We build CNC lathes and sell a growing share of them with a robot that loads the parts. We want our own floor-mounted six-axis industrial robot arm, to work from the control cabinet we already make.

1. Volume is 300 arms a year. The aim is 9,000 euros each, without cabinet.
2. Payload is 8 kg, gripper included, with load moments up to 14, 12 and 7 N m on the last three axes. Reach is 1,389 mm from the first axis to the wrist centre.
3. Travel in axis order: ±170°; 120° forward and 85° back from upright; 80° down and 155° up from square to the lower arm; ±180°; ±135°; ±360°. Speeds: 130, 130, 130, 270, 170 and 450°/s.
4. It returns to a taught point within ±0.1 mm.
5. The front 500 mm, held straight and unrolled, enters a loading window 180 mm wide and 140 mm high.
6. Mass is at most 200 kg, lifted by one hook.
7. It stands on our plate: four M16 on a 280 mm square, and 12 mm dowels at (158, 105) and (-158, -105) mm from its middle. Grippers fit ISO 9409-1-50-4-M6.
8. The cabinet has six 200 V servo outputs, 4.6 kW of motors in all, with 24 V brake outputs and 5 V encoder ports. Its cable ends in one size 16B plug.
9. It works in coolant mist and swarf, IP54, at 0 to 45 °C.
10. When power fails it holds its load and remembers its position. If control fails at full speed, the first three axes must still be stopped.
11. Our fitters must be able to renew worn wiring in sections.
12. The maker should be a general machinery firm with turning, milling, grinding, gear cutting, sheet metal, welding and painting. It should have suppliers for castings, forgings, mouldings, extrusions, rubber, heat treatment, electronics and drive parts.

---

**What the shoulder has to lift**

The worst pose is close to both links lying level. I estimate 28 kg for the lower arm, 18 for the elbow, 9 for the forearm and 3 for the wrist. The load's centre is about 45 mm beyond the flange. The shoulder then holds (28 × 0.27 + 18 × 0.58 + 9 × 1.0 + 3 × 1.22 + 8 × 1.35) × 9.81 = 407 N m. With the elbow block taken as balanced, the elbow axis holds (9 × 0.44 + 3 × 0.66 + 8 × 0.79) × 9.81 = 120 N m.

For reach I set the shoulder 170 mm ahead of J1, the lower arm at 560, and the wrist 640 forward and 155 up from the elbow. That gives 170 + 560 + √(640² + 155²) = 1,389 mm.

**Sharing out 4.6 kW**

J2 gets a 1.5 kW motor and a cycloidal reducer of 129: 7.2 × 129 × 0.8 = 743 N m. A 1.2 kW motor of 3.8 N m would give 392, which is below the 407 before any acceleration. J3 does take that motor: 3.8 × 126 × 0.8 = 383 N m. A third 1.5 kW motor there would bring the total to 4.9 kW, more than the cabinet feeds.

J1 carries no weight in torque, only inertia, about 54 kg m² at full stretch. I use the J2 motor again, so the two are one stock item. The reducer's 490 N m rating limits the steady torque, and even at that J1 reaches 130°/s in about 0.25 s, before the motor's own inertia.

The wrist needs little. J4 has 200 W: 0.64 × 75 × 0.7 = 33.6 N m against 14. J5 and J6 each get a 100 W motor of one type: 0.32 × 100 × 0.7 = 22 against 12, and 0.32 × 50 × 0.7 = 11 against 7. The sum is 4.6 kW.

**Where the motors stand**

A J1 motor on the axis would block the place where cables can turn ±170° without wrapping round the arm. So the motor stands 87 mm to the side, and a spur pair of 24 and 92 teeth drives a hollow reducer with a cable tube of 34 mm bore through it. The pair's 0.06 mm of backlash comes before the reducer, so at full reach it is 0.06 / 69 / 32.5 × 1,389 = 0.04 mm.

For the elbow I weigh a parallel link, with its motor down at the shoulder. The J3 motor and reducer weigh 11.8 kg, which at 0.56 m costs J2 65 N m. It can spare that, and a link would add bearings and get in the way of 235° of travel. The drive goes on the elbow.

The loading window shapes the forearm. The wrist motors are 100 mm long and lie across it, one facing each way, with belts along both sides. J5's strain wave reducer sits in one cheek. J6's belt turns a shaft on the J5 axis, and mitre gears take the motion to the J6 reducer. No wire enters the wrist. The price is that J5's motion also turns J6, and the controller must correct it. Each cover stands 81.8 mm from the middle, so the part that enters the window is 164 wide and 120 high.

J4 has to pass the wrist wires, so it gets a hollow strain wave unit of 120 mm. A hollow cycloidal unit like J1's is 222 across, for a torque that J4 doesn't need.

**Iron below, aluminium above**

The lower arm is a closed box, 118 by 47 mm with 9 mm walls, I ≈ 3.4 × 10⁶ mm⁴. Picking up 8 kg bends it by 78.5 × (1,350³ − 790³) / (3EI) at the load: 0.09 mm in ductile iron, 0.21 in aluminium. The tool should land in the same place loaded and empty, so it is iron. J2's peak of 1,900 N m gives only 33 MPa, and the blow at its stop, 45,000 × 0.114 = 5,130 N m, about 89; stiffness decides. Elbow housing, forearm and wrist body are A356, since their weight loads J2 and J3. The turret is ductile iron, and so is the base, which has to catch the blow at J1. 

The price aim settles the process. Die-casting tools for bodies of this size would have only 300 sets a year to pay for them, and welded boxes would need many fitted plates round each bearing seat. Sand castings need only patterns and core boxes, and ask for 1 to 2° of draft, about 3 mm of machining stock and openings for the core prints. The arm's openings hide under its cable cover. Shafts and flanges are turned from C45, stops are laser-cut from tempered 42CrMo4, and brackets and trays are laser-cut sheet. The belt covers, their gaskets and the wrist motor plates are each one piece used twice.

**Stopping a runaway arm**

I allow blows of 40, 45 and 16 kN at J1, J2 and J3. J1 has a steel tongue on the turret, 24 by 25 mm, which meets padded flanks on a block let into the base's rim. In the tongue, 40,000 × 12.5 / 2,400 = 208 MPa, just under 300 with the root's notch, against a yield of about 650 at this thickness. J2 and J3 have steel rings with noses, clamped under the reducer's case screws and doweled, which meet buffers on the lower arm. J4 to J6 are limited in software only.

The motors' brakes hold the arm: at J2, 12 × 129 = 1,548 N m against 407. Absolute encoders keep their turn counts from two lithium cells, and one can be changed while the other holds.

**Wires that twist, and one that bends**

In J1 the wires lie loose over 495 mm between two clamps and twist. In J4 they do the same over 470. Past the shoulder and elbow they run outside in a conduit. Ten plug pairs on two sheet trays divide the wiring into base, arm and wrist harnesses and the J2 and J3 motor leads, so each is renewed alone.

Against mist there are O-rings at the three largest motors and their reducers, gaskets under the belt covers, panel and bottom cover, and sealant under the turret, rear and motor covers.

**Putting it together**

The J1 reducer and cable tube go into the turret on the bench. The turret is lowered into the base and bolted from below, then the J1 motor goes in from above. The J2 drive and lower arm follow, then the elbow with its J3 drive. The forearm arrives with its wrist built in, and its J4 reducer bolts into the elbow. Harnesses are drawn in before their clips and glands close. For lifting, an M12 eye rated 340 kg sits on the shoulder.

**Check against the brief**

- Payload and moments: met in torque, as worked out above; bearing life is to be tested.
- Reach: met, 1,389 mm.
- Travel: met by joints and stops; the J1 stop acts at 170.7°, those of J2 and J3 1° past their ranges. The conduit's loops at the ends of travel are to be tested.
- Speed: met by calculation. The J1 and J2 motors turn at up to 2,795 rpm of their 3,000, and J3's at 2,730 of the 3,000 it is ordered for. J4 needs 3,375 rpm, J5 2,833, and J6 about 3,780 while J5 also moves, so these three motors are ordered for 4,000.
- ±0.1 mm: to be tested.
- Window: met, 164 by 120 mm in 180 by 140.
- Mass: met on the estimate of 180 kg; to be weighed. One hook: met in one lifting pose, with J1 at 0°, J2 12° forward and J3 80° down, where I estimate that the arm hangs level.
- Plate: met for the M16, with 18 mm holes on the 280 mm square. The dowel holes are in the right places but have no fit yet, and must be called out as 12 H7 with a position.
- Gripper face: met, four M6 on 50 mm.
- Plug and supply: met in size 16B, 200 V and 4.6 kW. The buyer must still give the plug's pin order, each output's current and the encoder protocol.
- IP54 and 0 to 45 °C: to be tested.
- Holding and memory: met. Besides J2, the brakes hold 1,008 N m at J3 against 120, and 98, 35 and 17.5 at J4 to J6 against 14, 12 and 7. A cell's 8.5 Ah lasts about a year at 1 mA.
- Stops: to be tested. The iron round the base stop's notch is the thin spot, at an estimated 140 to 180 MPa. Grey iron of grade 250 breaks at about 200 when it is this thick, which is too close for a brittle metal that has to catch a runaway arm. So the base is ductile iron like the turret's, which costs more but yields only at about 250 MPa. Before release it must take the J1 blow in a test.
- Wiring in sections: met, by the five sections above.
- Price: not costed; quotes must be set against the 9,000 euros. Sand castings, shared motors and repeated pieces serve it.
- Maker: met. The made pieces need only the trades and suppliers that the brief lists, besides a plating shop for the zinc-coated steel parts.

One weakness stays open: the conduit at the elbow flexes as if on a 57 mm radius, where 76 is usual. A larger loop would stand out further beside the arm. The conduit is therefore a wearing part, and before release the loop must be widened or a conduit rated for 57 mm found.

design.py (build123d, millimetres) builds the pieces and their assembly, and ends with product, the parts list, where each made piece names the folder of its shop programs. Its other words: bodies: what moves as one, the first standing still; joins: how the copies of a body hold; joints: a tree, each at 0 in the pose drawn; flexible: thin and springy; couples: gears, screws, belts and cables; order: each copy with the way it comes from, and how far; show: about six seconds of the product at work; stands: false if it is held, hung or bolted down; mounted: what a wall, door or bench holds; in_place: wound, tied or threaded where it sits; yearly: how many are made in a year; spec: the ratings, loads, sizes and flows of such a product; drives: what moves each axis; tools: tool points with their payload; unit: two parts of one bought reducer or screw; harnesses: wires and cables with their ends, holds and runs, cut to length; tolerances: datums, sizes and fits that matter, by piece. Part 1 of 5:

FILE: design.py
"""Six-axis handling robot: 8 kg payload, 1,389 mm reach.

Each link is drawn in a frame of its own, with the arm pointing to -x and the large motors on the -y side.
"""

import functools
import math
from bisect import bisect
from collections import namedtuple
from itertools import accumulate

from build123d import *


# ---------------------------------------------------------------- Axes and pose
SHOULDER_OFFSET, SHOULDER_HEIGHT = 170, 490
ARM_LENGTH, ELBOW_OFFSET, FOREARM_LENGTH, HAND_LENGTH = 560, 155, 640, 105
POSE = {"J1": -10, "J2": -3, "J3": 7, "J4": 0, "J5": 0, "J6": 0}
RANGE = {"J1": (-170, 170), "J2": (-85, 120), "J3": (-155, 80), "J4": (-180, 180), "J5": (-135, 135), "J6": (-360, 360)}
PAYLOAD_KG = 8
ZERO_PIN = 6  # J1 to J3 are zeroed by a setting pin in reamed holes of their two castings, J4 to J6 by a setting block on the tool flange

# ---------------------------------------------------------------- Common sizes
DRAFT = 2  # degrees on cast walls
STOCK = 3  # on cast faces that are machined
PRINT = 35  # length of core prints
FIT = 0.04  # clearance of spigots, off the shaft; keyed hubs have half of it
SEAL_PRESS = 0.2  # interference of the lip seals' rubber rims
STOP_DOWEL, LARGE_DOWEL, SMALL_DOWEL = (12, 32), (8, 20), (4, 8)  # pressed in to half their length
DOWEL_PRESS, STOP_DOWEL_PLAY = 0.012, 0.1  # m6; in the stops, for the scatter of two dowels' spacing
FLANGE_DOWEL_PLAY = 0.3  # in the reducers' flanges, which their spigots centre; the dowels bear before any screw does
RUN = 0.05  # running gap in the bearings of bought units
LEAD_IN = 0.4  # chamfer of seats and spigots
GASKET, GASKET_SET = 1, 0.8  # flat rubber, free and squeezed
CORD, GROOVE_DEPTH, GROOVE_WIDTH = 2, 1.6, 2.7  # O-rings and their grooves; they are drawn unsqueezed
PITCH = {3: 0.5, 4: 0.7, 5: 0.8, 6: 1, 8: 1.25, 10: 1.5, 12: 1.75, 16: 1.5, 20: 1.5, 25: 1.5}  # M16 to M25: cable glands, EN 60423
PLUG_PITCH = 1  # grease plugs M8 x 1 and M10 x 1, DIN 908
CLEARANCE = {3: 3.4, 4: 4.5, 5: 5.5, 6: 6.6, 8: 9, 10: 11, 12: 13.5, 16: 18}
HEAD = {3: (5.5, 2.5), 4: (7, 3), 5: (8.5, 4), 6: (10, 5), 8: (13, 6), 10: (16, 8), 12: (18, 10), 16: (24, 14)}  # ISO 4762: head, key
KEY = {8: (2, 8), 11: (4, 8), 19: (6, 16)}  # DIN 6885 A: width and length by shaft

# ---------------------------------------------------------------- Base
FOOT, FOOT_HEIGHT, FOOT_CORNER, FOOT_BOLTS = 348, 25, 34, 280
BASE_RADIUS, BASE_TOP, BASE_WALL, BASE_BLEND = 169, 219, 8, 10
BOX_END, BOX_WIDTH, BOX_TOP = 250, 188, 180

# ---------------------------------------------------------------- Turret
RIM_RADIUS, RIM_BOTTOM, RIM_TOP = 182, 223, 243
DRUM_RADIUS, DRUM_TOP, DRUM_EDGE, DRUM_CROWN, DRUM_WALL = 172, 356, 17, 5, 8
NECK_RADIUS, NECK_FACE = 117, 162  # the neck reaches down into the base
J2_BARREL, J2_SEAT = 98, 58  # radius; y of the reducer's seat
MOTOR_FACE = -33  # y of the J2 and J3 motor seats
SHOULDER_ROWS = [  # the bracket that leans forward from the drum: z, front x, rear x, near y, far y
    (285, -150, -50, -78, 92), (320, -176, -50, -74, 88), (356, -200, -51, -56, 74), (390, -222, -55, -34, 57),
    (430, -243, -63, -27, 50), (470, -250, -73, -26, 48), (525, -235, -92, -25, 46)]
SHOULDER_THROAT = 16  # inner radius that keeps the wall even where the bracket meets the drum's crown
COVER_FRONT, COVER_SEAT = -34, 338  # the turret cover begins here in x and z
HUMP_RADIUS, HUMP_TOP = 61, 394
J1_CENTRES, J1_MOTOR_ANGLE = 87, 35  # where the J1 motor stands
SIDE_PAD = (104, 62, 296)  # width, height, z of its middle
SIDE_PAD_HOLLOW = (90, 48)  # it is cored out from inside to an even wall
STOP_PAD, STOP_PAD_WALL = (116, 34, 241), 26  # for the J1 stop, on the far side
EYE_SEAT, EYE_PAD = (-112, 15, 590), 36  # the lifting eye on the shoulder, and the width of its pad

# ---------------------------------------------------------------- Lower arm: origin on J2, z along it
ARM_PARTING, ARM_WALL = 106, 9
J2_HUB, J3_HUB = 85, 71  # radii
J2_ARM_FACE, J3_ARM_FACE, ARM_PAD_FACE = 96, 76, 146  # y of the machined faces
ARM_ROWS = [  # z, half width, inner y, outer y
    (-J2_HUB, J2_HUB, 98, 134), (5, J2_HUB, 98, 134), (65, 77, 98, 138), (140, 64, 97, 143), (280, 59, 96, 143),
    (400, 58, 95, 143), (460, 61, 82, 132), (515, 68, 79, 121), (555, J3_HUB, 79, 118), (ARM_LENGTH + J3_HUB, J3_HUB, 79, 118)]
FLUTE = (26, 170, 390, 15, 9)  # x, from z, to z, radius, depth
DUCT_FROM, DUCT_TO, DUCT_FLANGE, DUCT_WIDTH, DUCT_HEIGHT = 130, 412, 94, 68, 35  # the cable cover

# ---------------------------------------------------------------- Elbow: origin on J3
ELBOW_NOSE, ELBOW_BACK, ELBOW_END, ELBOW_WALL = -212, 70, 162, 7
ELBOW_ROWS = [  # x, half height, half width, fullness
    (ELBOW_NOSE - STOCK, 67, 67, 2), (-195, 68, 68, 2.05), (-130, 68, 66, 2.7), (0, 68, 66, 3), (ELBOW_BACK + STOCK, 67, 65, 3)]
REAR_COVER_ROWS = [(ELBOW_BACK - STOCK, 67, 65, 3), (110, 64, 62, 3), (ELBOW_END, 57, 55, 3)]
J3_BARREL, J3_SEAT = 82, 44
ELBOW_NECK_ROWS = [(10, -72, 70, -26, 38), (50, -78, 62, -27, 39), (75, -90, 54, -28, 40), (95, -116, 51, -30, 41), (125, -150, 51, -34, 42)]
POD_FROM, POD_TO, POD_BELOW, POD_ABOVE, POD_SEAT, POD_TOP = -168, -19, 47, 60, 70, 130  # the J4 motor cover
POD_FLANGE = 12
LOAD_PADS, LOAD_PAD_TOP = (-125, 10), ELBOW_OFFSET + 71

# ---------------------------------------------------------------- Forearm and wrist: origin at the wrist centre
FORK_RADIUS, FORK_GAP, FORK_ROOT = 60, 86, 104
FOREARM_FLANGE, FOREARM_END, FOREARM_FLANGE_RADIUS = 414, 426, 67
FOREARM_SIDE, FOREARM_FLOOR, FOREARM_WALL = 60, 50, 7  # y of the cover's seat and of the belt room's floor
FOREARM_ROWS = [  # x, half height, half width, fullness
    (0, 60, 70, 7), (150, 60, 70, 7), (295, 60, 70, 7), (325, 58, 66, 5), (355, 53, 56, 2.8), (385, 50, 50, 2), (420, 50, 50, 2)]
BELT_COVER_RADIUS, BELT_COVER_END, BELT_COVER_STEP = 55, 324, 9
RIDGE_RADIUS, RIDGE_END, RIDGE_HEIGHT = 33, 300, 21
WRIST_RADIUS, WRIST_WIDTH, WRIST_NOSE, WRIST_NOSE_RADIUS = 46, 82, 68, 40


# ================================================================ Places
X, Y, Z = Vector(1, 0, 0), Vector(0, 1, 0), Vector(0, 0, 1)
SIDE = Plane((0, 0, 0), x_dir=X, z_dir=-Y)  # sketches in x and z
STANDING = (Align.CENTER, Align.CENTER, Align.MIN)
HANGING = (Align.CENTER, Align.CENTER, Align.MAX)


def at(x, y, z, out=Z, across=None):
    """A place whose z points out and whose x points across."""
    return Plane((x, y, z), x_dir=across or (Y if abs(out.X) > 0.5 else X), z_dir=out).location


def polar(radius, degrees):
    return radius * math.cos(math.radians(degrees)), radius * math.sin(math.radians(degrees))


def bolt_circle(face, diameter, count, start=0.0):
    return [face * Pos(*polar(diameter / 2, start + 360 * k / count)) for k in range(count)]


def pattern(face, spots):
    return [face * Pos(x, y) for x, y in spots]


def corners(width, height):
    return [(-width / 2, -height / 2), (width / 2, -height / 2), (width / 2, height / 2), (-width / 2, height / 2)]


def oblong(x0, x1, y0, y1, radius=0):
    """The corners of a rectangle, for outline."""
    return [(x, y, radius) if radius else (x, y) for x, y in ((x0, y0), (x1, y0), (x1, y1), (x0, y1))]


def both_sides(half):
    """The corners of an outline that is symmetric in x, from those of its right half."""
    return [*half, *((-x, *rest) for x, *rest in reversed(half))]


def disc(radius):
    return oblong(-radius, radius, -radius, radius, radius)


def raised(places, height):
    return [place * Pos(0, 0, height) for place in places]


Holes = namedtuple("Holes", "places d depth kind pitch", defaults=[0])  # each place lies in the mouth, z out of the metal


def tapped(places, d, depth, through=False, pitch=None):
    return Holes(places, d, depth, "tapped through" if through else "tapped", pitch or PITCH[d])


def drilled(places, d, depth):
    return Holes(places, d, depth, "drilled")


def sunk(places, d, depth):
    """Counterbores, spot faces and clearance bores with a flat floor."""
    return Holes(places, d, depth, "sunk")


def seat(place, d, depth):
    """An H7 bore with a flat floor and a lead-in."""
    return Holes([place], d, depth, "seat")


def reamed(places, d, depth):
    return Holes(places, d, depth, "reamed")


def dowel_holes(places, dowel, play=0.3):
    """Blind reamed holes that take the free half of a dowel and shut it in."""
    return reamed(places, dowel[0], dowel[1] / 2 + play)


def dowel_seats(places, dowel):
    """The holes into which a dowel is pressed first."""
    return dowel_holes(places, dowel, 0)


def passing(threads, grip):
    """The clearance holes, in the piece that is screwed on, for a set of tapped holes."""
    return drilled(raised(threads.places, grip), CLEARANCE[threads.d], grip)


# ================================================================ Drives, seats and hole patterns
# A motor's origin is the middle of its flange face, and its shaft points to +z.
Motor = namedtuple("Motor", "flange corner plate spigot circle body cap cap_length shaft collar shoulder shaft_length rotor stack")
LARGE_MOTOR = Motor(130, 164, 10, 110, 145, 112, 100, 38, 19, 24, 26, 45, 70, 50)  # J1, J2: 1.5 kW, 7.2 N m
ELBOW_MOTOR = Motor(110, 148, 10, 95, 130, 106, 92, 36, 19, 24, 26, 45, 58, 44)  # J3: 1.2 kW, 3.8 N m
ROLL_MOTOR = Motor(60, 80, 7, 50, 70, 78, 56, 24, 11, 14, 11, 22, 28, 36)  # J4: 200 W, 0.64 N m
WRIST_MOTOR = Motor(40, 54, 7, 30, 46, 78, 38, 22, 8, 11, 11, 22, 18, 38)  # J5, J6: 100 W, 0.32 N m
SOCKET_BOX, SMALL_SOCKET_BOX = (26, 36, 56), (9, 14, 30)  # height, length along the plugs, width
SOCKETS_BEHIND = 60  # from the flange face to the middle of the socket box
RATING_PLATE, CAP_PLATE = (28, 46), (46, 18)  # on the large motors' sides and encoder caps

# A reducer's origin is the middle of the face on which its case seats, and its output faces +z.
Cycloidal = namedtuple("Cycloidal", "spigot spigot_length flange thickness circle count screw nose output face out_circle out_screw")
J1_UNIT = Cycloidal(182, 14, 222, 22, 204, 8, 8, 48, 150, 54, 118, 10)
J2_UNIT = Cycloidal(156, 32, 190, 20, 174, 16, 8, 34, 136, 42, 100, 10)
J3_UNIT = Cycloidal(126, 24, 160, 16, 146, 16, 6, 28, 112, 36, 84, 8)
OUTPUT_SCREWS, PILOT = 9, 4  # an output enters its link by PILOT
StrainWave = namedtuple("StrainWave", "spigot spigot_length flange thickness circle count screw output face out_circle out_count out_screw")
J4_UNIT = StrainWave(66, 4, 90, 29, 78, 8, 4, 120, 42, 112, 12, 4)
J5_UNIT = StrainWave(70, 14, 90, 7, 81, 8, 4, 50, 21, 32, 6, 5)
J6_UNIT = StrainWave(60, 26, 79, 14, 70, 8, 3, 46, 20, 22, 6, 4)
RATIO = {"J1": 32.54, "J2": 129, "J3": 126, "J4": 50, "J5": 100, "J6": 50}  # of the reducers alone, from input to output as seen from the case
MODULE, PINION_TEETH, GEAR_TEETH, MITRE_TEETH, BACKLASH = 1.5, 24, 92, 20, 0.03  # off each J1 gear: 0.06 in the mesh, 0.04 at full reach
PINION_WIDTH, GEAR_WIDTH, GEAR_HUB, GEAR_HUB_D, GEAR_WEB, GEAR_BORE, GEAR_RECESS = 20, 16, 6, 76, 12, 50, 118
PINION_WASHER = (27, 4)
BELT_PITCH, BELT_WIDTH, BELT_BACK, PULLEY_TEETH, ROLL_PULLEY_TEETH = 5, 9, 1.7, 24, 36  # HTD 5M, ISO 13050
PULLEY_GROOVE, PULLEY_GROOVE_DEPTH, PITCH_LINE = 3.3, 2.2, 0.57
PULLEY_WIDTH, PULLEY_RIM, RIM_RISE = 11.5, 1.5, 3
ROLL_INPUT, ROLL_PILOT, ROLL_BORE, ROLL_CIRCLE, ROLL_SPIGOT = 18, 32, 27, 39, 70
J4_CENTRES, J5_CENTRES, J6_CENTRES = 89.5, 145, 215  # belts 330-5M, 410-5M and 550-5M
MITRE_BACK, MITRE_FACE, MITRE_SHIM = 25, 6, 0.5  # from the shaft's shoulder to the apex, face width, the shim that sets the backlash
PLATE, TENSION = 3, 2  # thickness of motor plates; travel of their slots each way
OVER = Rot(180, 0, 0)

# The stops lie about 1 degree past the ranges. The loaded arm at full speed strikes them with 40 kN (J1), 45 kN (J2) and 16 kN (J3);
# shoulders, spigots and dowels take the blow, and the buffer is renewed after it. No stop carries a zero hole.
Buffer = namedtuple("Buffer", "d height core spigot screw grip")  # the steel core goes on as a spigot of that length
ARM_BUFFER = Buffer(32, 15, 22, 10, 10, 5)
Stop = namedtuple("Stop", "travel radius nose dowel")  # the buffer's way in degrees, the radius of its path, the width of the ring's noses
J2_STOP, J3_STOP = Stop([-end for end in reversed(RANGE["J2"])], 114, 28, (8, 45)), Stop(RANGE["J3"], 99, 16, (6, 40))
STOP_HEIGHT, STOP_GRIP, DOWEL_IN_RING, OVERRUN = 12, 5, 8, 1


def buffer_seats(buffer, place, thread):
    depth = buffer.spigot + 0.5
    return [seat(place, buffer.core, depth), tapped(raised([place], -depth), buffer.screw, thread)]


def zero_spot(unit):
    """Where the setting pin passes between two case screws."""
    return polar(unit.circle / 2, 360 / unit.count)


def ring_dowels(unit, face):
    """Where two dowels stand that pin a stop ring and its reducer's flange to the casting."""
    return bolt_circle(face, unit.circle, 2, 90)


def pin_seats(unit, stop, place):
    """In the casting under a reducer's flange: the holes for these dowels and for the setting pin."""
    d, length = stop.dowel
    return [reamed(ring_dowels(unit, place), d, length - unit.thickness - DOWEL_IN_RING), reamed(pattern(place, [zero_spot(unit)]), ZERO_PIN, 10)]


def output_dowel(unit):
    """Where the diamond pin stands that clocks a link on a reducer's output; its x points away from the axis."""
    radius, angle = (19, 180) if unit is J6_UNIT else (unit.out_circle / 2, 60 if isinstance(unit, Cycloidal) else 0)
    return Rot(0, 0, angle) * Pos(radius, 0, unit.face)


BASE = Rot(0, 0, -POSE["J1"])
TURRET = Location()
ARM = Pos(-SHOULDER_OFFSET, 0, SHOULDER_HEIGHT) * Rot(0, -POSE["J2"], 0)
ELBOW = ARM * Pos(0, 0, ARM_LENGTH) * Rot(0, -POSE["J3"], 0)
FOREARM = ELBOW * Pos(-FOREARM_LENGTH, 0, ELBOW_OFFSET) * Rot(-POSE["J4"], 0, 0)
WRIST = FOREARM * Rot(0, -POSE["J5"], 0)
HAND = WRIST * Rot(-POSE["J6"], 0, 0)

# Cable clips, DIN 3016: origin under the screw, the cable runs along y
TRUNK, ARM_BUNDLE, WRIST_BUNDLE, CONDUIT, CONDUIT_BORE, MOTOR_CABLE, ENCODER_CABLE = 14, 11, 7, 22, 16, 7, 3.2
GLAND_HOLES = [(-2.5, MOTOR_CABLE), (4.2, ENCODER_CABLE)]  # y and diameter in a two-hole insert
TRUNK_LOW, TRUNK_HIGH = 30, 340  # the trunk rises through J1 between these heights
CLIP_BAND, CLIP_WIDTH, CLIP_TAB = 1.5, 12, 7
BRACKET = (4, 36, 51, 38)  # thickness, width, foot, height
BRACKET_SPOTS, BRACKET_CLIP = [(45, -10), (45, 10)], at(0, 0, 30, -X, Y)
# Each inline plug pair lies in a lane of a tray, and a cable tie on either side holds its wires down.
TIE_HOLE, TIE_REACH = 6, 32  # the holes between the lanes; from the pair to its ties


def clip_centre(d):
    return Vector(d / 2 + CLIP_TAB, 0, d / 2 + CLIP_BAND)


def bracket_for(cable, d):
    """Where a clamp bracket stands whose clip holds a cable that runs along the z of that place."""
    return cable * Pos(clip_centre(d).Z, -clip_centre(d).X, 0)


# Base
DECK_TOP = NECK_FACE - J1_UNIT.face
DECK_GRIP, DECK_HOLE = 16, 76
J1_CARRIER = at(0, 0, NECK_FACE, -Z)
J1_OUTPUT = J1_CARRIER * Rot(0, 0, 90)
DECK_UNDERSIDE = J1_OUTPUT * Pos(0, 0, J1_UNIT.face + DECK_GRIP)
DECK_DOWEL = dowel_holes([J1_OUTPUT * output_dowel(J1_UNIT) * OVER], LARGE_DOWEL)
DECK_SEAT = seat(at(0, 0, DECK_TOP + PILOT), J1_UNIT.output, PILOT)
DECK_HOLES = drilled(bolt_circle(DECK_UNDERSIDE, J1_UNIT.out_circle, OUTPUT_SCREWS), CLEARANCE[J1_UNIT.out_screw], DECK_GRIP)
FOOT_HOLES = drilled(pattern(at(0, 0, 0, -Z), corners(FOOT_BOLTS, FOOT_BOLTS)), CLEARANCE[16], FOOT_HEIGHT)
FOOT_DOWELS = drilled(pattern(at(0, 0, 0, -Z), [(-158, 105), (158, -105)]), 12, FOOT_HEIGHT)
FOOT_SPOTS = sunk(pattern(at(0, 0, FOOT_HEIGHT + 1), corners(FOOT_BOLTS, FOOT_BOLTS)), 34, 3)
BOTTOM_RECESS, BOTTOM_THICKNESS = sunk([at(0, 0, 0, -Z)], 322, 7), 1.5
BOTTOM = at(0, 0, BOTTOM_RECESS.depth, -Z)
BOTTOM_THREADS, BOTTOM_OPENING = tapped(bolt_circle(BOTTOM, 307, 12, 15), 4, 9), 290
LUG_FACE, LUG_SIZE = at(100, -4, 80, X), (76, 20)  # under the deck; its screws face the connector box
BASE_BRACKET = bracket_for(at(LUG_FACE.position.X, 0, TRUNK_LOW, X, Z), TRUNK)
BASE_BRACKET_THREADS = tapped(pattern(BASE_BRACKET, BRACKET_SPOTS), 4, 9)
EARTH_THREADS = tapped(pattern(LUG_FACE, [(-12, 0), (-29, 0)]), 5, 10)
WALL_SPOT = 162  # the wall's spot faces lie so far from the axis
# The base stop is let into a notch of the rim, whose ends take the blow; the wall is thickened behind it
BASE_STOP_SEAT, BASE_STOP_FOOT, BASE_STOP_CORNER, BASE_STOP_GRIP, NOTCH_PLAY, BACKING = 144, (92, 26), 6, 16, 0.1, 124
J1_STOP_THICKNESS, J1_TONGUE, BUFFER_PAD = 25, 24, (24, 6)  # both stops' plate, the width of the turret's tongue, length and thickness of the pads
BASE_STOP = at(0, -BASE_STOP_SEAT, BASE_TOP - J1_STOP_THICKNESS, Z, -X)
STOP_NOTCH = oblong(-BASE_STOP_FOOT[0] / 2 - NOTCH_PLAY, BASE_STOP_FOOT[0] / 2 + NOTCH_PLAY, 0, BASE_STOP_FOOT[1] + 2, BASE_STOP_CORNER)
BASE_STOP_THREADS = tapped([BASE_STOP * at(x, 0, J1_STOP_THICKNESS / 2, Y) for x in (-31, 31)], 10, BASE_STOP_SEAT - BACKING, through=True)
ZERO_LEVEL = 180  # the setting pin passes a boss in the far wall, and enters the turret's neck
BASE_ZERO = reamed([at(0, WALL_SPOT + 4, ZERO_LEVEL, Y)], ZERO_PIN, WALL_SPOT + 4 - BACKING)
# Grease enters J1 through a bore from the turret's rim, and leaves through the carrier and a bore in the deck.
GREASE_RIB, DECK_FACE = 11.5, 75  # radii of the ribs round these bores, and of the machined face under the deck
GREASE_WAY, GREASE_WAY_AT, GREASE_RING, OUTLET_LEVEL = 6, 63, 8, DECK_TOP - DECK_GRIP / 2
DECK_WAY = drilled([at(0, GREASE_WAY_AT, DECK_TOP)], GREASE_WAY, DECK_GRIP / 2)
J1_OUTLET = tapped([at(0, WALL_SPOT, OUTLET_LEVEL, Y)], 10, 10, pitch=PLUG_PITCH)
J1_OUTLET_WAY = drilled(J1_OUTLET.places, J1_OUTLET.d - PLUG_PITCH, WALL_SPOT - GREASE_WAY_AT + 4)
OUTER_EARTH = tapped([at(0, WALL_SPOT, 50, Y)], 6, 10)
FAR_SPOTS = sunk(raised([*J1_OUTLET.places, *OUTER_EARTH.places], 7), 20, 7)
FEED_RIB = (28, 145.5)  # width and y of its face at its root: it feeds the outlet and zero bosses from the foot, and takes the earth screw
WELL_DRAIN = drilled([at(26, WALL_SPOT + 4, DECK_TOP + 1.5, Y)], 8, 20)
BOX_FACE = at(BOX_END, 0, BOX_TOP / 2, X)
BOX_ROOM, PANEL_SIZE, PANEL_THICKNESS = (152, 148), (178, 170), 5
PANEL_SPOTS = [(x, y) for x in (-83, 83) for y in (-72, 0, 72)]
BOX_THREADS = tapped(pattern(BOX_FACE, PANEL_SPOTS), 5, 10)
PANEL = BOX_FACE * Pos(0, 0, GASKET_SET)
SOCKET_AT, SOCKET_CUTOUT, SOCKET_BOLTS = -42, (82, 35), (103, 32)  # size 16B bulkhead housing, EN 175301-801
SOCKET = Pos(0, SOCKET_AT, PANEL_THICKNESS)
SOCKET_THREADS = tapped(pattern(SOCKET, corners(*SOCKET_BOLTS)), 4, PANEL_THICKNESS, through=True)
INSERT_AT, INSERT_DEPTH = 19, 14
BOARD_SIZE, BOARD_BOLTS, BOARD_THICKNESS, STANDOFF = (76, 56), (66, 46), 1.6, 12
BOARD = at(-32, 34, PANEL_THICKNESS - STANDOFF, -Z)
STANDOFF_HOLES = drilled(pattern(BOARD * Pos(0, 0, PANEL_THICKNESS - STANDOFF), corners(*BOARD_BOLTS)), 4.2, PANEL_THICKNESS)
CELL_D, CELL_LENGTH = 26, 50  # size C, IEC 60086
STRAP = at(42, 28, 0, -Z, Y)
STRAP_THICKNESS, STRAP_WIDTH, STRAP_BOLTS, STRAP_LENGTH = 1, 24, 72, 84
STRAP_TAB = (36, 8, CELL_LENGTH + 2 * GASKET)  # width, depth and spacing of the tabs beyond the cells' ends
CELL_PAD = (34, 6)  # rubber between each tab and the cells
STRAP_THREADS = tapped(pattern(STRAP, [(-STRAP_BOLTS / 2, 0), (STRAP_BOLTS / 2, 0)]), 4, PANEL_THICKNESS, through=True)
PANEL_EARTH = tapped([at(-62, -10, 0, -Z)], 5, PANEL_THICKNESS, through=True)
EARTH_LUGS = [at(side * (2 * INSERT_AT + 1.25), 0, -INSERT_DEPTH - 2, -Z) for side in (1, -1)]  # terminals of the socket's leading earth contacts

# Turret
TUB_FLOOR, MOTOR_SEAT, GEAR_CEILING = 231, 234, 214
J1_SEAT = Rot(0, 0, J1_MOTOR_ANGLE) * J1_CARRIER
J1_CASE_SEAT = seat(J1_SEAT, J1_UNIT.spigot, J1_UNIT.spigot_length + 2)
J1_CASE_THREADS = tapped(bolt_circle(J1_SEAT, J1_UNIT.circle, J1_UNIT.count, 180 / J1_UNIT.count), J1_UNIT.screw, 16)
J1_MOTOR = Rot(0, 0, J1_MOTOR_ANGLE) * at(J1_CENTRES, 0, MOTOR_SEAT, -Z, -Y)
J2_MOTOR = at(-SHOULDER_OFFSET, MOTOR_FACE, SHOULDER_HEIGHT, Y, X)
J3_MOTOR = at(0, MOTOR_FACE, 0, Y, Z)
TUBE_D, TUBE_BORE, TUBE_FLANGE, TUBE_FLANGE_THICKNESS, TUBE_CIRCLE = 40, 34, 66, 4, 56
TUBE_LENGTH = TUB_FLOOR - DECK_TOP
TUBE_HOLES = drilled(bolt_circle(at(0, 0, -TUBE_FLANGE_THICKNESS, -Z), TUBE_CIRCLE, 4, 45), CLEARANCE[4], TUBE_FLANGE_THICKNESS)
TUBE_SEAL, INPUT_SEAL = (40, 52, 7), (32, 45, 7)  # DIN 3760
J1_SEAL_SEAT = seat(at(0, 0, GEAR_CEILING - 2, -Z), *TUBE_SEAL[1:])
J1_SEAL_SPOT = sunk(raised(J1_SEAL_SEAT.places, 4), 72, 4)
TUBE_WAY = sunk(J1_SEAL_SEAT.places, TUBE_D + 6, MOTOR_SEAT - GEAR_CEILING + 3)
PINION_WAY = sunk([J1_MOTOR * OVER], 46, 58)
CENTRE_GEAR = at(0, 0, 184)
GEAR_HOLES = drilled(bolt_circle(at(0, 0, GEAR_WEB), 62, 6), CLEARANCE[5], GEAR_WEB)
INLET_ANGLE, INLET_LEVEL, INLET_SPOT, INLET_DROP = 135, 233, 175, 80  # on the far side; the bore drops into the gear room at that radius
J1_INLET = tapped([Rot(0, 0, INLET_ANGLE) * at(INLET_SPOT, 0, INLET_LEVEL, X)], J1_OUTLET.d, J1_OUTLET.depth, pitch=PLUG_PITCH)
J1_INLET_SPOT = sunk(raised(J1_INLET.places, 8), 24, 8)
J1_INLET_WAY = drilled(J1_INLET.places, J1_OUTLET_WAY.d, INLET_SPOT - INLET_DROP + 4)
J1_INLET_DROP = drilled([at(*polar(INLET_DROP, INLET_ANGLE), GEAR_CEILING, -Z)], GREASE_WAY, INLET_LEVEL - GEAR_CEILING)
TURRET_ZERO = reamed([at(0, NECK_RADIUS, ZERO_LEVEL, Y)], ZERO_PIN, 8)
# The robot hangs level from the lifting eye with J1 at 0, J2 at 12 and J3 at 80 degrees, and the sling touches nothing.
# The bare turret is hoisted by the same eye and two M8 eyebolts in the J1 motor's outer threads.
EYE_THREAD = tapped([at(*EYE_SEAT)], 12, 23.5)
TURRET_TRAY = at(-54, 0, MOTOR_SEAT)  # its upright carries the Arm harness's four pairs, its foot the J2 leads' two
TURRET_TRAY_SPOTS, TURRET_TRAY_HEIGHT, TURRET_TRAY_SPAN, TURRET_LANE = [(62, -40), (54, 100)], 93, (-58, 22), 20
UPRIGHT_LANES = [at(PLATE, sum(TURRET_TRAY_SPAN) / 2, 25 + k * TURRET_LANE, Y, X) for k in range(4)]  # z points to the far side, x out of the tray
FOOT_LANES = [at(50, -112 + k * TURRET_LANE, PLATE, -X, Z) for k in range(2)]
TURRET_TRAY_THREADS = tapped(pattern(TURRET_TRAY, TURRET_TRAY_SPOTS), 4, 8.5)
TRAY_CLIP = tapped([at(34, 75, PLATE, Z, -X)], 4, PLATE, through=True)
TURRET_CLIP = tapped([at(-clip_centre(TRUNK).X, -72, TRUNK_HIGH - clip_centre(TRUNK).Z)], 4, 8.5)
TURRET_CLIP_SPOT = sunk([TURRET_CLIP.places[0] * Pos(7, 0, STOCK)], 34, STOCK)
COVER_THREADS = tapped([at(*polar(158, angle), COVER_SEAT) for angle in (-90, 0, 90)], 5, 10)
COVER_GRIP = 12
J1_STOP = at(0, RIM_RADIUS - 1, STOP_PAD[2], Y, -X)
J1_STOP_THREADS = tapped(pattern(J1_STOP, [(-22, 0), (22, 0)]), 10, 17.5)
J1_STOP_DOWELS = dowel_seats(pattern(J1_STOP, [(-42, 0), (42, 0)]), STOP_DOWEL)
J1_STOP_HALF = [(J1_TONGUE / 2, BASE_STOP.position.Z - STOP_PAD[2] - 3, 3), (J1_TONGUE / 2, -15, 7), (56, -15, 4), (56, 15, 4)]
J1_STOP_OUTLINE = both_sides(J1_STOP_HALF)
TURRET_OUTLET = tapped([at(-60, 122, DRUM_TOP - 1) * Rot(0, 0, 85)], 25, 9, through=True)
J2_GLAND = tapped([at(-92, -94, DRUM_TOP - 1)], 20, 9, through=True)
OUTLET_SPOTS = [sunk(raised(TURRET_OUTLET.places, 5), 37, 5), sunk(raised(J2_GLAND.places, 5), 32, 5)]
J2_CASE = at(-SHOULDER_OFFSET, J2_SEAT, SHOULDER_HEIGHT, Y, Z)
J3_CASE = at(0, J3_SEAT, 0, Y, -Z)


def motor_seats(motor, place, sealed=True, deeper=0):
    """Spigot, threads and the seat of the input seal."""
    face = place * OVER
    sets = [seat(face, motor.spigot, 6), tapped(bolt_circle(face, motor.circle, 4, 45), 8, 12 + deeper)]
    return sets + [seat(face * Pos(0, 0, -6), INPUT_SEAL[1], 8), sunk([face * Pos(0, 0, -14)], INPUT_SEAL[0] + 6, 8)] * sealed


def case_seats(unit, place):
    return [seat(place, unit.spigot, unit.spigot_length + 1), tapped(bolt_circle(place, unit.circle, unit.count, 180 / unit.count), unit.screw, 17)]


J1_MOTOR_SEATS, J2_MOTOR_SEATS = motor_seats(LARGE_MOTOR, J1_MOTOR, False), motor_seats(LARGE_MOTOR, J2_MOTOR)
J3_MOTOR_BOSS = (9, 5)  # radius and height of the bosses inside the barrel, for the longer threads in aluminium
J3_MOTOR_SEATS = motor_seats(ELBOW_MOTOR, J3_MOTOR, deeper=J3_MOTOR_BOSS[1])
J2_CASE_SEATS, J3_CASE_SEATS = case_seats(J2_UNIT, J2_CASE), case_seats(J3_UNIT, J3_CASE)
J2_PIN_SEATS, J3_PIN_SEATS = pin_seats(J2_UNIT, J2_STOP, J2_CASE), pin_seats(J3_UNIT, J3_STOP, J3_CASE)
MOTOR_WALL = 20
J2_PLUGS = tapped(bolt_circle(J2_MOTOR * OVER, 146, 2, 90), 8, MOTOR_WALL + 1, through=True, pitch=PLUG_PITCH)
J3_PLUGS = tapped(bolt_circle(J3_MOTOR * OVER, 124, 2, 90), 8, MOTOR_WALL + 1, through=True, pitch=PLUG_PITCH)

# Lower arm
HUB_GRIP = 14
J2_OUTPUT, J3_OUTPUT = at(0, J2_SEAT, 0, Y, Z), at(0, J3_SEAT, ARM_LENGTH, Y, -Z)


def hub_seats(unit, place, thickness):
    """Pilot, screw holes, the recess for their heads, dowel hole, grease outlet and the hole for the setting pin."""
    floor = place * Pos(0, 0, unit.face + HUB_GRIP)
    return [seat(place * Pos(0, 0, unit.face - PILOT) * OVER, unit.output, PILOT),
            drilled(bolt_circle(floor, unit.out_circle, OUTPUT_SCREWS), CLEARANCE[unit.out_screw], HUB_GRIP),
            sunk([floor * Pos(0, 0, 28)], unit.out_circle + 22, 28),
            dowel_holes([place * output_dowel(unit) * OVER], LARGE_DOWEL),
            tapped([floor], 8, HUB_GRIP, through=True, pitch=PLUG_PITCH),
            reamed([place * Pos(*zero_spot(unit), unit.face - PILOT) * OVER], ZERO_PIN, thickness)]


J2_HUB_SEATS, J3_HUB_SEATS = hub_seats(J2_UNIT, J2_OUTPUT, 44), hub_seats(J3_UNIT, J3_OUTPUT, 52)
ARM_BUFFERS = [at(0, J2_ARM_FACE, J2_STOP.radius, -Y), at(0, J3_ARM_FACE, ARM_LENGTH - J3_STOP.radius, -Y)]
ARM_BUFFER_SEATS, ARM_BUFFER_SPOT = [buffer_seats(ARM_BUFFER, place, 17) for place in ARM_BUFFERS], ARM_BUFFER.d + 10
DUCT = at(0, ARM_PAD_FACE, (DUCT_FROM + DUCT_TO) / 2, Y)
DUCT_SPOTS, DUCT_GRIP = [(x, y) for x in (-40, 40) for y in (-122, 0, 122)], 4
DUCT_THREADS = tapped(pattern(DUCT, DUCT_SPOTS), 4, 7.5)
ARM_CLIPS = tapped([at(-clip_centre(CONDUIT).X, ARM_PAD_FACE, z, Y) for z in (DUCT_FROM + 18, DUCT_TO - 18)], 4, 8)
ARM_DRAIN = drilled([at(22, ARM_PAD_FACE, ARM_ROWS[3][0] + ARM_WALL + 4, Y)], 6, 20)
ARM_EARTH = tapped(pattern(DUCT, [(19, 0)]), 4, 7.5)

# Elbow
J4_CASE = at(ELBOW_NOSE - 2 + J4_UNIT.face, 0, ELBOW_OFFSET, -X)
BULKHEAD = 12
NOSE_BORE = sunk([at(ELBOW_NOSE, 0, ELBOW_OFFSET, -X)], J4_UNIT.output + 2, J4_UNIT.face - 2)
J4_SEAT = seat(J4_CASE, J4_UNIT.spigot, BULKHEAD + 4)
J4_CASE_HOLES = drilled(bolt_circle(J4_CASE, J4_UNIT.circle, J4_UNIT.count, 22.5), CLEARANCE[J4_UNIT.screw], BULKHEAD + STOCK)
BULKHEAD_BACK = sunk([J4_CASE * Pos(0, 0, -BULKHEAD)], 90, 5)
J4_MOTOR = J4_CASE * Pos(J4_CENTRES, 0, -42) * Rot(0, 0, 180)
POD = at(0, POD_SEAT, ELBOW_OFFSET, Y)
POD_WINDOW, BRIDGE_FACE = oblong(-159, -26, -54, 42, 11), 49
POD_SPOTS, POD_GRIP = [(x, y) for x in (POD_FROM - 6, POD_TO + 6) for y in (-48, -6.5, 35)], 5
POD_THREADS = tapped(pattern(POD, POD_SPOTS), 4, 8.5)
POD_INLET = tapped([at(-80, -38, POD_TOP - POD_SEAT + 3)], 25, 8, through=True)
J4_BRACKET = at(J4_MOTOR.position.X - 2 * PLATE, BRIDGE_FACE, ELBOW_OFFSET, Y)
J4_BRACKET_FOOT, J4_BRACKET_WIDTH, J4_BRACKET_SPOTS = 32, 82, [(22, -35), (22, 35)]
J4_TAB_FACE, J4_TAB_WIDTH, J4_TAB_DROP = 49, 22, 21  # a tab of the bracket carries the Arm harness's clip, in line with the gland
J4_TAB_CLIP = tapped([at(J4_TAB_FACE, POD_INLET.places[0].position.Y + clip_centre(ARM_BUNDLE).X, -14, X, -Y)], 4, PLATE, through=True)
J4_LOCK_THREADS = tapped([at(x, y, PLATE) for x in (8, -14) for y in (-35, 35)], 4, PLATE, through=True)  # clear of the belt and above the cover's seat
BRIDGE_THREADS = tapped(pattern(J4_BRACKET, J4_BRACKET_SPOTS), 4, 8, through=True)
BACK_FACE = at(ELBOW_BACK, 0, ELBOW_OFFSET, X, Z)
BACK_SPOTS, REAR_GRIP, REAR_RIB = corners(88, 86), 50, 23
BACK_THREADS = tapped(pattern(BACK_FACE, BACK_SPOTS), 5, 12)
ELBOW_BRACKET = bracket_for(BACK_FACE, WRIST_BUNDLE)
ELBOW_BRACKET_THREADS = tapped(pattern(ELBOW_BRACKET, BRACKET_SPOTS), 4, 9)
ELBOW_TRAY = at(ELBOW_BACK + PLATE, -35, ELBOW_OFFSET, -Y, -X)  # its short flange lies on a lug of the back face
ELBOW_TRAY_SIZE, ELBOW_TRAY_FLANGE, ELBOW_TRAY_SPOTS, ELBOW_LANE = (93, 66), (36, 21), [(-10, 15), (10, 15)], 17
ELBOW_LANES = [at(53, (1.5 - k) * ELBOW_LANE, 0, -X, -Z) for k in range(4)]
ELBOW_TRAY_THREADS = tapped([ELBOW_TRAY * at(PLATE, y, z, -X) for y, z in ELBOW_TRAY_SPOTS], 4, 9)
J3_GLAND = tapped([at(-62, 0, 36, -X)], 20, 9, through=True)
J3_GLAND_SPOT = sunk(raised(J3_GLAND.places, 5), 32, 5)
LOAD_THREADS = tapped([at(x, y, LOAD_PAD_TOP) for x in LOAD_PADS for y in (-14, 14)], 6, 10)

# Forearm
CHEEKS = [at(0, FOREARM_SIDE, 0, Y), at(0, -FOREARM_SIDE, 0, -Y)]
BELT_ROOM, MOTOR_WINDOW = oblong(-20, 308, -43, 43, 26), oblong(120, 300, -31, 31, 10)
BELT_ROOM_NOSE = sunk(CHEEKS, J5_UNIT.flange + 2, FOREARM_SIDE - FOREARM_FLOOR)
BELT_COVER_SPOTS, BELT_COVER_GRIP = [(-50, 0), (315, 0), *((x, y) for x in (45, 160, 275) for y in (-48.5, 48.5))], 4.5
CHEEK_THREADS = [tapped(pattern(cheek, BELT_COVER_SPOTS), 4, 8.5) for cheek in CHEEKS]
J5_CASE = at(0, FOREARM_FLOOR, 0, -Y)
WEB = FOREARM_FLOOR - FORK_GAP / 2
J5_SEAT = seat(J5_CASE * OVER, J5_UNIT.spigot, WEB + 1)
J5_CASE_THREADS = tapped(bolt_circle(J5_CASE * OVER, J5_UNIT.circle, J5_UNIT.count, 22.5), J5_UNIT.screw, WEB, through=True)
SUPPORT_BEARING, SHAFT_BEARING = (40, 68, 9), (10, 22, 6)  # 16008 and 6900, ISO 15
SUPPORT_SEAT = seat(at(0, -FOREARM_FLOOR, 0, -Y), SUPPORT_BEARING[1], WEB + 1)  # the outer ring slides; the reducer locates the wrist
MOTOR_PLATES = [at(J5_CENTRES, FOREARM_FLOOR, 0, Y, Z), at(J6_CENTRES, -FOREARM_FLOOR, 0, -Y, -Z)]
MOTOR_PLATE_SIZE, MOTOR_PLATE_SPOTS = (84, 54), corners(73, 34)
PLATE_THREADS = [tapped(pattern(place, MOTOR_PLATE_SPOTS), 4, WEB + 1, through=True) for place in MOTOR_PLATES]
ROLL_FACE = at(FOREARM_END, 0, 0, X)
SLEEVE_D, SLEEVE_BORE, SLEEVE_FLANGE, SLEEVE_FLANGE_THICKNESS, SLEEVE_LENGTH = 25, 20, 60, 3, 88
ROLL_SEATS = [seat(ROLL_FACE, ROLL_SPIGOT, 3.5), sunk([ROLL_FACE * Pos(0, 0, -3.5)], SLEEVE_FLANGE + 0.5, 2.7)]
ROLL_THREADS = tapped(bolt_circle(ROLL_FACE, J4_UNIT.out_circle, J4_UNIT.out_count, 15), J4_UNIT.out_screw, FOREARM_END - FOREARM_FLANGE, through=True)
ROLL_DOWEL = dowel_holes([ROLL_FACE * Pos(J4_UNIT.out_circle / 2, 0)], SMALL_DOWEL)
ROLL_NECK = 103  # the flange's front is faced down to this diameter
ROLL_BLEND = 12  # the neck swells to it over this length, so that the cutter leaves no edge
FOREARM_CLIP = tapped([at(282, -clip_centre(WRIST_BUNDLE).Z, -clip_centre(WRIST_BUNDLE).X, Y, Z)], 4, 8.5)
FOREARM_CLIP_SPOT = sunk([FOREARM_CLIP.places[0] * Pos(6, 0, 3)], 30, 3)

# Wrist
J5_PILOT = FOREARM_FLOOR - J5_UNIT.face
WRIST_GRIP, TRUNNION_FACE = 7, 30
TRUNNION = at(0, -TRUNNION_FACE, 0, -Y)
TRUNNION_SPIGOT, TRUNNION_FLANGE, TRUNNION_GRIP, TRUNNION_CIRCLE, TRUNNION_SHOULDER, TRUNNION_END = 44, 62, 5, 53, 12, 25
TRUNNION_START = MITRE_BACK - TRUNNION_FACE
CIRCLIP = (37.5, 1.75, 1.85)  # DIN 471, 40: groove, thickness, groove's width
J5_SIDE = [sunk([at(0, WRIST_WIDTH / 2, 0, Y)], J5_UNIT.spigot + 4, 7), seat(at(0, WRIST_WIDTH / 2 - 7, 0, Y), J5_UNIT.output, WRIST_WIDTH / 2 - 7 - J5_PILOT),
           drilled(bolt_circle(at(0, J5_PILOT, 0, Y), J5_UNIT.out_circle, J5_UNIT.out_count, 30), CLEARANCE[J5_UNIT.out_screw], WRIST_GRIP + STOCK),
           dowel_seats([J5_CASE * output_dowel(J5_UNIT) * OVER], SMALL_DOWEL),
           drilled([at(0, J5_PILOT, 0, Y)], 10, WRIST_GRIP + STOCK)]  # the last is the datum bore of both pilots
TRUNNION_SIDE = [sunk([at(0, -WRIST_WIDTH / 2, 0, -Y)], SUPPORT_BEARING[1] + 2, WRIST_WIDTH / 2 - TRUNNION_FACE),
                 sunk([TRUNNION], TRUNNION_SPIGOT - 2, TRUNNION_FACE + J5_PILOT - WRIST_GRIP), seat(TRUNNION, TRUNNION_SPIGOT, 6),
                 tapped(bolt_circle(TRUNNION, TRUNNION_CIRCLE, 4, 45), 4, 8.5)]
J6_CASE = at(-WRIST_NOSE, 0, 0, -X, Z)
J6_SIDE = [seat(J6_CASE, J6_UNIT.spigot, J6_UNIT.spigot_length + 1), tapped(bolt_circle(J6_CASE, J6_UNIT.circle, J6_UNIT.count, 22.5), J6_UNIT.screw, 7.5)]
WRIST_PLUGS = tapped([at(0, 0, side * (WRIST_RADIUS - 3), side * Z) for side in (1, -1)], 8, 24, through=True, pitch=PLUG_PITCH)  # grease inlet and outlet
WRIST_PLUG_SPOTS = sunk(raised(WRIST_PLUGS.places, 4), 14, 4)
SHAFT_SEAL, WAVE_WASHER = (10, 18, 6), (17, 21.6, 0.25, 1.5)  # DIN 3760; bore, outside, thickness and fitted height, 2.2 free
WRIST_RING, J6_RING, TRUNNION_RING_AT, J6_RING_AT = TRUNNION_SPIGOT - 2 * CORD, J6_UNIT.spigot - 2 * CORD, -2.3, -5
MITRES = [at(0, -MITRE_BACK, 0, Y, -X), at(-MITRE_BACK, 0, 0, X, -Y) * Rot(0, 0, 180 / MITRE_TEETH)]
PULLEY_SEAT = FOREARM_FLOOR + WRIST_MOTOR.shoulder
WRIST_PULLEYS = [*raised(MOTOR_PLATES, WRIST_MOTOR.shoulder), at(0, PULLEY_SEAT, 0, Y), at(0, -PULLEY_SEAT, 0, -Y, -X)]
J4_PULLEY = J4_MOTOR * Pos(0, 0, ROLL_MOTOR.shoulder)
ROLL_PULLEY = J4_CASE * Pos(0, 0, -ROLL_INPUT) * OVER
HUB_SEAT = WRIST_MOTOR.shaft_length - WRIST_MOTOR.shoulder  # length of the small keyed shaft ends
SHAFT_SPAN, SHAFT_COLLAR = PULLEY_SEAT - MITRE_BACK, 13  # the J6 shaft from shoulder to shoulder

# Tool flange, ISO 9409-1-50-4-M6
FLANGE_D, FLANGE_RECESS, FLANGE_CIRCLE, FLANGE_GRIP, FLANGE_PILOT = 63, 31.5, 50, 6, 12
FLANGE_HEIGHT = HAND_LENGTH - WRIST_NOSE - J6_UNIT.face
TOOL_THREADS = tapped(bolt_circle(at(0, 0, FLANGE_HEIGHT), FLANGE_CIRCLE, 4, 45), 6, 10)
TOOL_PIN = reamed([at(FLANGE_CIRCLE / 2, 0, FLANGE_HEIGHT)], 6, FLANGE_HEIGHT)
FLANGE_HOLES = drilled(bolt_circle(at(0, 0, FLANGE_GRIP), J6_UNIT.out_circle, J6_UNIT.out_count), CLEARANCE[J6_UNIT.out_screw], FLANGE_GRIP)
FLANGE_DOWEL = dowel_seats([Pos(0, 0, -J6_UNIT.face) * output_dowel(J6_UNIT) * OVER], SMALL_DOWEL)
TOOL_FLANGE = J6_CASE * Pos(0, 0, J6_UNIT.face)


# ================================================================ Shapes
def outline(points, plane=Plane.XY):
    """A face from corners (x, y), or (x, y, radius) where they are rounded."""
    spots, bends = [Vector(p[0], p[1]) for p in points], []
    for k, (spot, point) in enumerate(zip(spots, points)):
        back, on = (spots[k - 1] - spot).normalized(), (spots[(k + 1) % len(spots)] - spot).normalized()
        if len(point) > 2:
            half = math.radians(back.get_angle(on)) / 2
            reach = point[2] / math.tan(half)
            bends.append((spot + back * reach, spot + (back + on).normalized() * (point[2] / math.sin(half) - point[2]), spot + on * reach))
        else:
            bends.append((spot,))
    edges = []
    for bend, following in zip(bends, bends[1:] + bends[:1]):
        if len(bend) > 1:
            edges.append(Edge.make_three_point_arc(*bend))
        if (following[0] - bend[-1]).length > 1e-5:
            edges.append(Edge.make_line(bend[-1], following[0]))
    face = Face(Wire(edges))
    return plane * (face if face.normal_at().Z > 0 else Face(Wire([edge.reversed() for edge in reversed(edges)])))


def spun(profile, place=Location()):
    """A body of revolution about the z of place, from corners (r, z)."""
    return Solid.revolve(outline(profile, SIDE), 360, Axis.Z).moved(place)


def boss(radius, height, place, edge=2):
    """A drafted round boss whose top, of that radius, lies at place."""
    return spun([(0, -height), (radius + height * math.tan(math.radians(DRAFT)), -height), (radius, 0, edge), (0, 0)], place)


def mound(points, place, height, edge=0, draft=DRAFT):
    """An outline at place, raised with draft, its top edge rounded."""
    with BuildPart(mode=Mode.PRIVATE) as part:
        extrude(outline(points), height, dir=Z, taper=draft)
        if edge:
            fillet(part.faces().sort_by(Axis.Z)[-1].edges(), edge)
    return part.solid().moved(place)


def slab(points, y0, y1, edge=0, parting=0):
    """An outline in x and z that reaches from y0 to y1, drafted both ways from the parting."""
    near = mound(points, at(0, parting, 0, -Y), parting - y0, edge)
    far = mound([(p[0], -p[1], *p[2:]) for p in points], at(0, parting, 0, Y), y1 - parting, edge)
    return near.fuse(far)


def cut(*sets):
    """Cuts sets of holes in the piece that is being built."""
    tools = []
    for holes in sets:
        r, depth = holes.d / 2, holes.depth
        if holes.kind == "tapped":
            core, tip = r - holes.pitch / 2, depth + 2 * holes.pitch
            profile = [(0, 0), (r, 0), (r, -depth), (core, -depth), (core, -tip), (0, -tip - core * math.tan(math.radians(20)))]
        elif holes.kind == "seat":
            profile = [(0, 0), (r + LEAD_IN, 0), (r, -LEAD_IN), (r, -depth), (0, -depth)]
        else:
            profile = oblong(0, r, -depth, 0)
        tool = spun(profile)
        tools += [tool.moved(place) for place in holes.places]
    if tools:
        add(tools, mode=Mode.SUBTRACT)


def face_off(place, points, height=2 * STOCK):
    """Takes the stock off a cast face, within an outline."""
    extrude(outline(points, Plane(place)), height, dir=Plane(place).z_dir, mode=Mode.SUBTRACT, clean=False)

def loft_section(x, y0, y1, z0, z1, n, mid, slope, side):
    """The outline across X at x: y0 to y1 wide at height mid, z0 to z1 high. n: 2 an ellipse, 3 full, 6 nearly square; (above, below) if they differ. Both halves lean in from mid by slope, the draft."""
    y, half, edges = (y0 + y1) / 2, (y1 - y0) / 2, []
    for high, power in zip((z1 - mid, z0 - mid), n if isinstance(n, tuple) else (n, n)):
        if abs(high) < 1e-6:
            edges.append(Edge.make_line((x, y1, mid), (x, y0, mid)))
            continue
        lean = min(slope * abs(high), 0.6 * half)
        turns = [k * math.pi / 400 for k in range(401)]
        rise = [abs(math.sin(t)) ** (2 / power) if 0 < k < 400 else 0 for k, t in enumerate(turns)]
        fine = [Vector(x, y + (half - lean * r) * math.copysign(abs(math.cos(t)) ** (2 / power), math.cos(t)), mid + high * r) for t, r in zip(turns, rise)]
        run = [0, *accumulate((b - a).length for a, b in zip(fine, fine[1:]))]
        spots = [(bisect(run, s := run[-1] * k / 12) - 1, s) for k in range(1, 12)]
        points = [fine[0], *(fine[i] + (fine[i + 1] - fine[i]) * ((s - run[i]) / (run[i + 1] - run[i])) for i, s in spots), fine[-1]]
        ways = [Vector(0, -lean, way * high).normalized() * (run[-1] / 12) for way in (1, -1)]
        edges.append(Edge.make_spline(points, ways, parameters=list(range(13)), scale=False))
    return Wire([edges[side < 0], Edge.make_line((x, y0, mid), (x, y1, mid))] if side else edges)


def rounded(s, depth, how):
    """Rows that close the end s over depth: a "dome", a barrel about "y" or "z" (which narrows at its tip, for draft), or "flat" with an edge of that radius."""
    x, y0, y1, z0, z1, n, mid = s
    y, out = (y0 + y1) / 2, []
    for f in (0.12, 0.2, 0.3, 0.4, 0.5, 0.6, 0.7, 0.8, 0.87, 0.93, 0.97, 0.99, 1):
        fy, fz = {"dome": (f, f), "y": (1, f), "z": (f, 1 - (1 - f) ** 4 * 1.3), "flat": (1, 1)}[how]
        edge = abs(depth) * (1 - f) * (how == "flat")
        out.append((x + depth * (1 - math.sqrt(1 - f * f)), y + (y0 - y) * fy + edge, y + (y1 - y) * fy - edge, mid + (z0 - mid) * fz + edge, mid + (z1 - mid) * fz - edge, n, mid))
    return out


def even(rows):
    """Rows at even steps, on curves that pass through the given ones and never overshoot them: a loft through uneven sections bulges."""
    flat = [(*r[:5], *(r[5] if isinstance(r[5], tuple) else (r[5], r[5])), r[6]) for r in rows]
    steps = [math.hypot(b[0] - a[0], max(abs(v - u) for u, v in zip(a[1:5], b[1:5]))) for a, b in zip(flat, flat[1:])]
    rates = [[(v - u) / h for u, v in zip(a, b)] for a, b, h in zip(flat, flat[1:], steps)]
    slopes = [rates[0], *([2 * p * q / (p + q) if p * q > 0 else 0 for p, q in zip(a, b)] for a, b in zip(rates, rates[1:])), rates[-1]]
    out, count = [], min(max(round(sum(steps) / 15), 20), 40)
    for i in range(count):
        s, k = i * sum(steps) / (count - 1), 0
        while k < len(steps) - 1 and s > steps[k]:
            s, k = s - steps[k], k + 1
        t, h = s / steps[k], steps[k]
        r = [(1 + 2 * t) * (1 - t) ** 2 * a + t * (1 - t) ** 2 * h * p + t * t * (3 - 2 * t) * b + t * t * (t - 1) * h * q for a, b, p, q in zip(flat[k], flat[k + 1], slopes[k], slopes[k + 1])]
        out.append((*r[:5], (r[5], r[6]), r[7]))
    return out


def laid(rows, wall, start, end, past):
    rows = [(*r[:5], r[5] if len(r) > 5 else 2.5, r[6] if len(r) > 6 else (r[3] + r[4]) / 2) for r in rows]
    if wall:
        slope = lambda k, i: (rows[min(k + 1, len(rows) - 1)][i] - rows[max(k - 1, 0)][i]) / (rows[min(k + 1, len(rows) - 1)][0] - rows[max(k - 1, 0)][0])
        rows = [(r[0], *(r[i] + wall * math.hypot(1, slope(k, i)) * (1 if i % 2 else -1) for i in range(1, 5)), *r[5:]) for k, r in enumerate(rows)]
    for way, how in ((1, start), (-1, end)):
        first, rest = (rows[0], rows[1:]) if way > 0 else (rows[-1], rows[-2::-1])
        first = (first[0] + way * (wall if how else -past * bool(wall)), *first[1:])
        rows = ((rounded(first, way * max(how[0] - wall, 1), how[1]) if how else [first]) + rest)[::way]
    return even(rows)


def body(rows, wall=0.0, start=None, end=None, side=0, past=1.0, draft=1.5, at=Plane.XY):
    """A smooth solid along X through rows (x, y0, y1, z0, z1, n, mid); n and mid may be left off; mid = z0 (a flat bottom) is for solid bodies with square or dome ends only.
    start, end: (depth, "dome", "y", "z" or "flat") closes that end inside the first or last x, round or with an edge radius, and the next row lies further in than depth; None cuts it square and leaves it open.
    With wall: the room inside, which runs past an open end. side: 1 or -1 gives only what lies above or below mid; a room then reaches 1 past it, so that a half shell is the one less the other. at: where X, Y and Z lie."""
    rows = [(*r[:6], r[6] - side * bool(wall)) for r in laid(rows, wall, start, end, past)]
    near = [(rows[max(k - 1, 0)], rows[min(k + 1, len(rows) - 1)]) for k in range(len(rows))]
    steep = [min(math.hypot(1, max(abs(b[1] - a[1]), abs(b[2] - a[2])) / (b[0] - a[0])), 4) for a, b in near]
    return Solid.make_loft([at * loft_section(*r, math.tan(math.radians(draft)) * s, side) for r, s in zip(rows, steep)])


def tube(rows, z, wall=0.0, **ends):
    """A smooth body about a line along x at height z, parted at y = 0, from rows (x, half height, half width, fullness)."""
    return body([(x, -h, h, -w, w, n, 0) for x, h, w, n in rows], wall, at=Plane((0, 0, z), x_dir=X, z_dir=Y), **ends)


def column(rows, fullness, wall=0.0):
    """A smooth body along z, parted at y = 0, from rows (z, x0, x1, y0, y1)."""
    return body([(*row, fullness, 0) for row in rows], wall, at=Plane((0, 0, 0), x_dir=Z, z_dir=Y))


# ================================================================ Outer bodies of the castings, with their machining stock
@functools.cache
def base_skin():
    wall, floor = BASE_RADIUS - 1.2, FOOT_HEIGHT - 0.5
    cove = spun([(0, 0), (wall + BASE_BLEND, 0), (wall + BASE_BLEND, floor), (wall, floor, BASE_BLEND), (wall, floor + BASE_BLEND), (0, floor + BASE_BLEND)])
    with BuildPart() as part:
        add(mound(oblong(100, BOX_END + 2 * STOCK, -BOX_WIDTH / 2, BOX_WIDTH / 2, 6), at(0, 0, -STOCK), BOX_TOP + STOCK, 4, 1.1))
        add(spun([(0, -STOCK), (BASE_RADIUS, -STOCK), (BASE_RADIUS - 4.5, BASE_TOP + STOCK), (0, BASE_TOP + STOCK)], Rot(0, 0, 180)))
        add(mound(oblong(-FOOT / 2, FOOT / 2, -FOOT / 2, FOOT / 2, FOOT_CORNER), at(0, 0, -STOCK), FOOT_HEIGHT + STOCK, 3))
        add(cove & mound(corners(FOOT - 6, FOOT - 6), at(0, 0, 0), 2 * FOOT_HEIGHT))
    return part.part


def drum_profile(bottom, inset=0):
    """The side and the crowned top of the turret's drum, or of the room inside it."""
    return [(DRUM_RADIUS - inset, *bottom), (DRUM_RADIUS - inset, DRUM_TOP - inset, DRUM_EDGE - inset), (0, DRUM_TOP + DRUM_CROWN - inset)]


@functools.cache
def turret_skin():
    width, height, middle = SIDE_PAD
    with BuildPart() as part:
        add(spun([(0, NECK_FACE - 2 * STOCK), (NECK_RADIUS, NECK_FACE - STOCK), (NECK_RADIUS, RIM_BOTTOM - 2, 6), (RIM_RADIUS, RIM_BOTTOM, 3),
                  (RIM_RADIUS, RIM_TOP - 3, 6), *drum_profile((RIM_TOP, 5))]))
        add(column(SHOULDER_ROWS, 4.5))
        fillet(part.edges(Select.NEW), 12)
        add(spun([(0, MOTOR_FACE - STOCK), (J2_BARREL - 6, MOTOR_FACE - STOCK, 6), (J2_BARREL + 1.5, 0), (J2_BARREL, J2_SEAT + STOCK), (0, J2_SEAT + STOCK)],
                 at(-SHOULDER_OFFSET, 0, SHOULDER_HEIGHT, Y, Z)))
        fillet(part.edges(Select.NEW), 3)
        for side in (Y, -Y):
            add(mound(oblong(-width / 2, width / 2, -height / 2, height / 2, 10), at(0, side.Y * (DRUM_RADIUS - 14), middle, side), 17, 3))
            add(mound(oblong(12 - width / 2, width / 2 - 12, 12 - height / 2, height / 2 - 12, 5), at(0, side.Y * (DRUM_RADIUS + 4), middle, -side), 4, draft=20), mode=Mode.SUBTRACT)
        add(mound([(x, y, 5) for x, y in corners(*STOP_PAD[:2])], J1_STOP * Pos(0, 0, -22), 22 + STOCK))
        x, y, z = EYE_SEAT
        add(slab([(x - EYE_PAD / 2, z - 50), (x + EYE_PAD / 2 + 8, z - 50), (x + EYE_PAD / 2, z + STOCK, 5), (x - EYE_PAD / 2, z + STOCK, 5)], y - EYE_PAD / 2 - 4, y + EYE_PAD / 2 + 2, 4))
    return part.part


def arm_body(rows, wall=0.0, **ends):
    return body([(z, -w, w, y0, y1, (4, 5), ARM_PARTING) for z, w, y0, y1 in rows], wall, at=Plane((0, 0, 0), x_dir=Z, z_dir=Y), **ends)


def flutes(wall=0):
    """The two flutes in the arm's inner face, or the metal behind them."""
    x, z0, z1, radius, depth = FLUTE
    profile = [(0, z0 - 20 - wall), (radius + wall, z0, 14), (radius + wall, z1, 14), (0, z1 + 20 + wall)]
    return [spun(profile, at(side * x, J2_ARM_FACE + depth - radius, 0, Z, -Y)) for side in (-1, 1)]


@functools.cache
def lower_arm_skin():
    with BuildPart() as part:
        add(arm_body(ARM_ROWS, start=(J2_HUB, "z"), end=(J3_HUB, "z")))
        add(boss(J2_HUB - 8, 11, at(0, J2_ARM_FACE - STOCK, 0, -Y)))
        add(boss(J3_HUB - 7, 29, at(0, J3_ARM_FACE - STOCK, ARM_LENGTH, -Y)))
        add(mound(oblong(DUCT_FROM - 2, DUCT_TO + 2, -DUCT_FLANGE / 2 - 1, DUCT_FLANGE / 2 + 1, 12), at(0, ARM_PAD_FACE - 22, 0, Y, Z), 22 + STOCK))
        add(flutes(), mode=Mode.SUBTRACT)
    return part.part
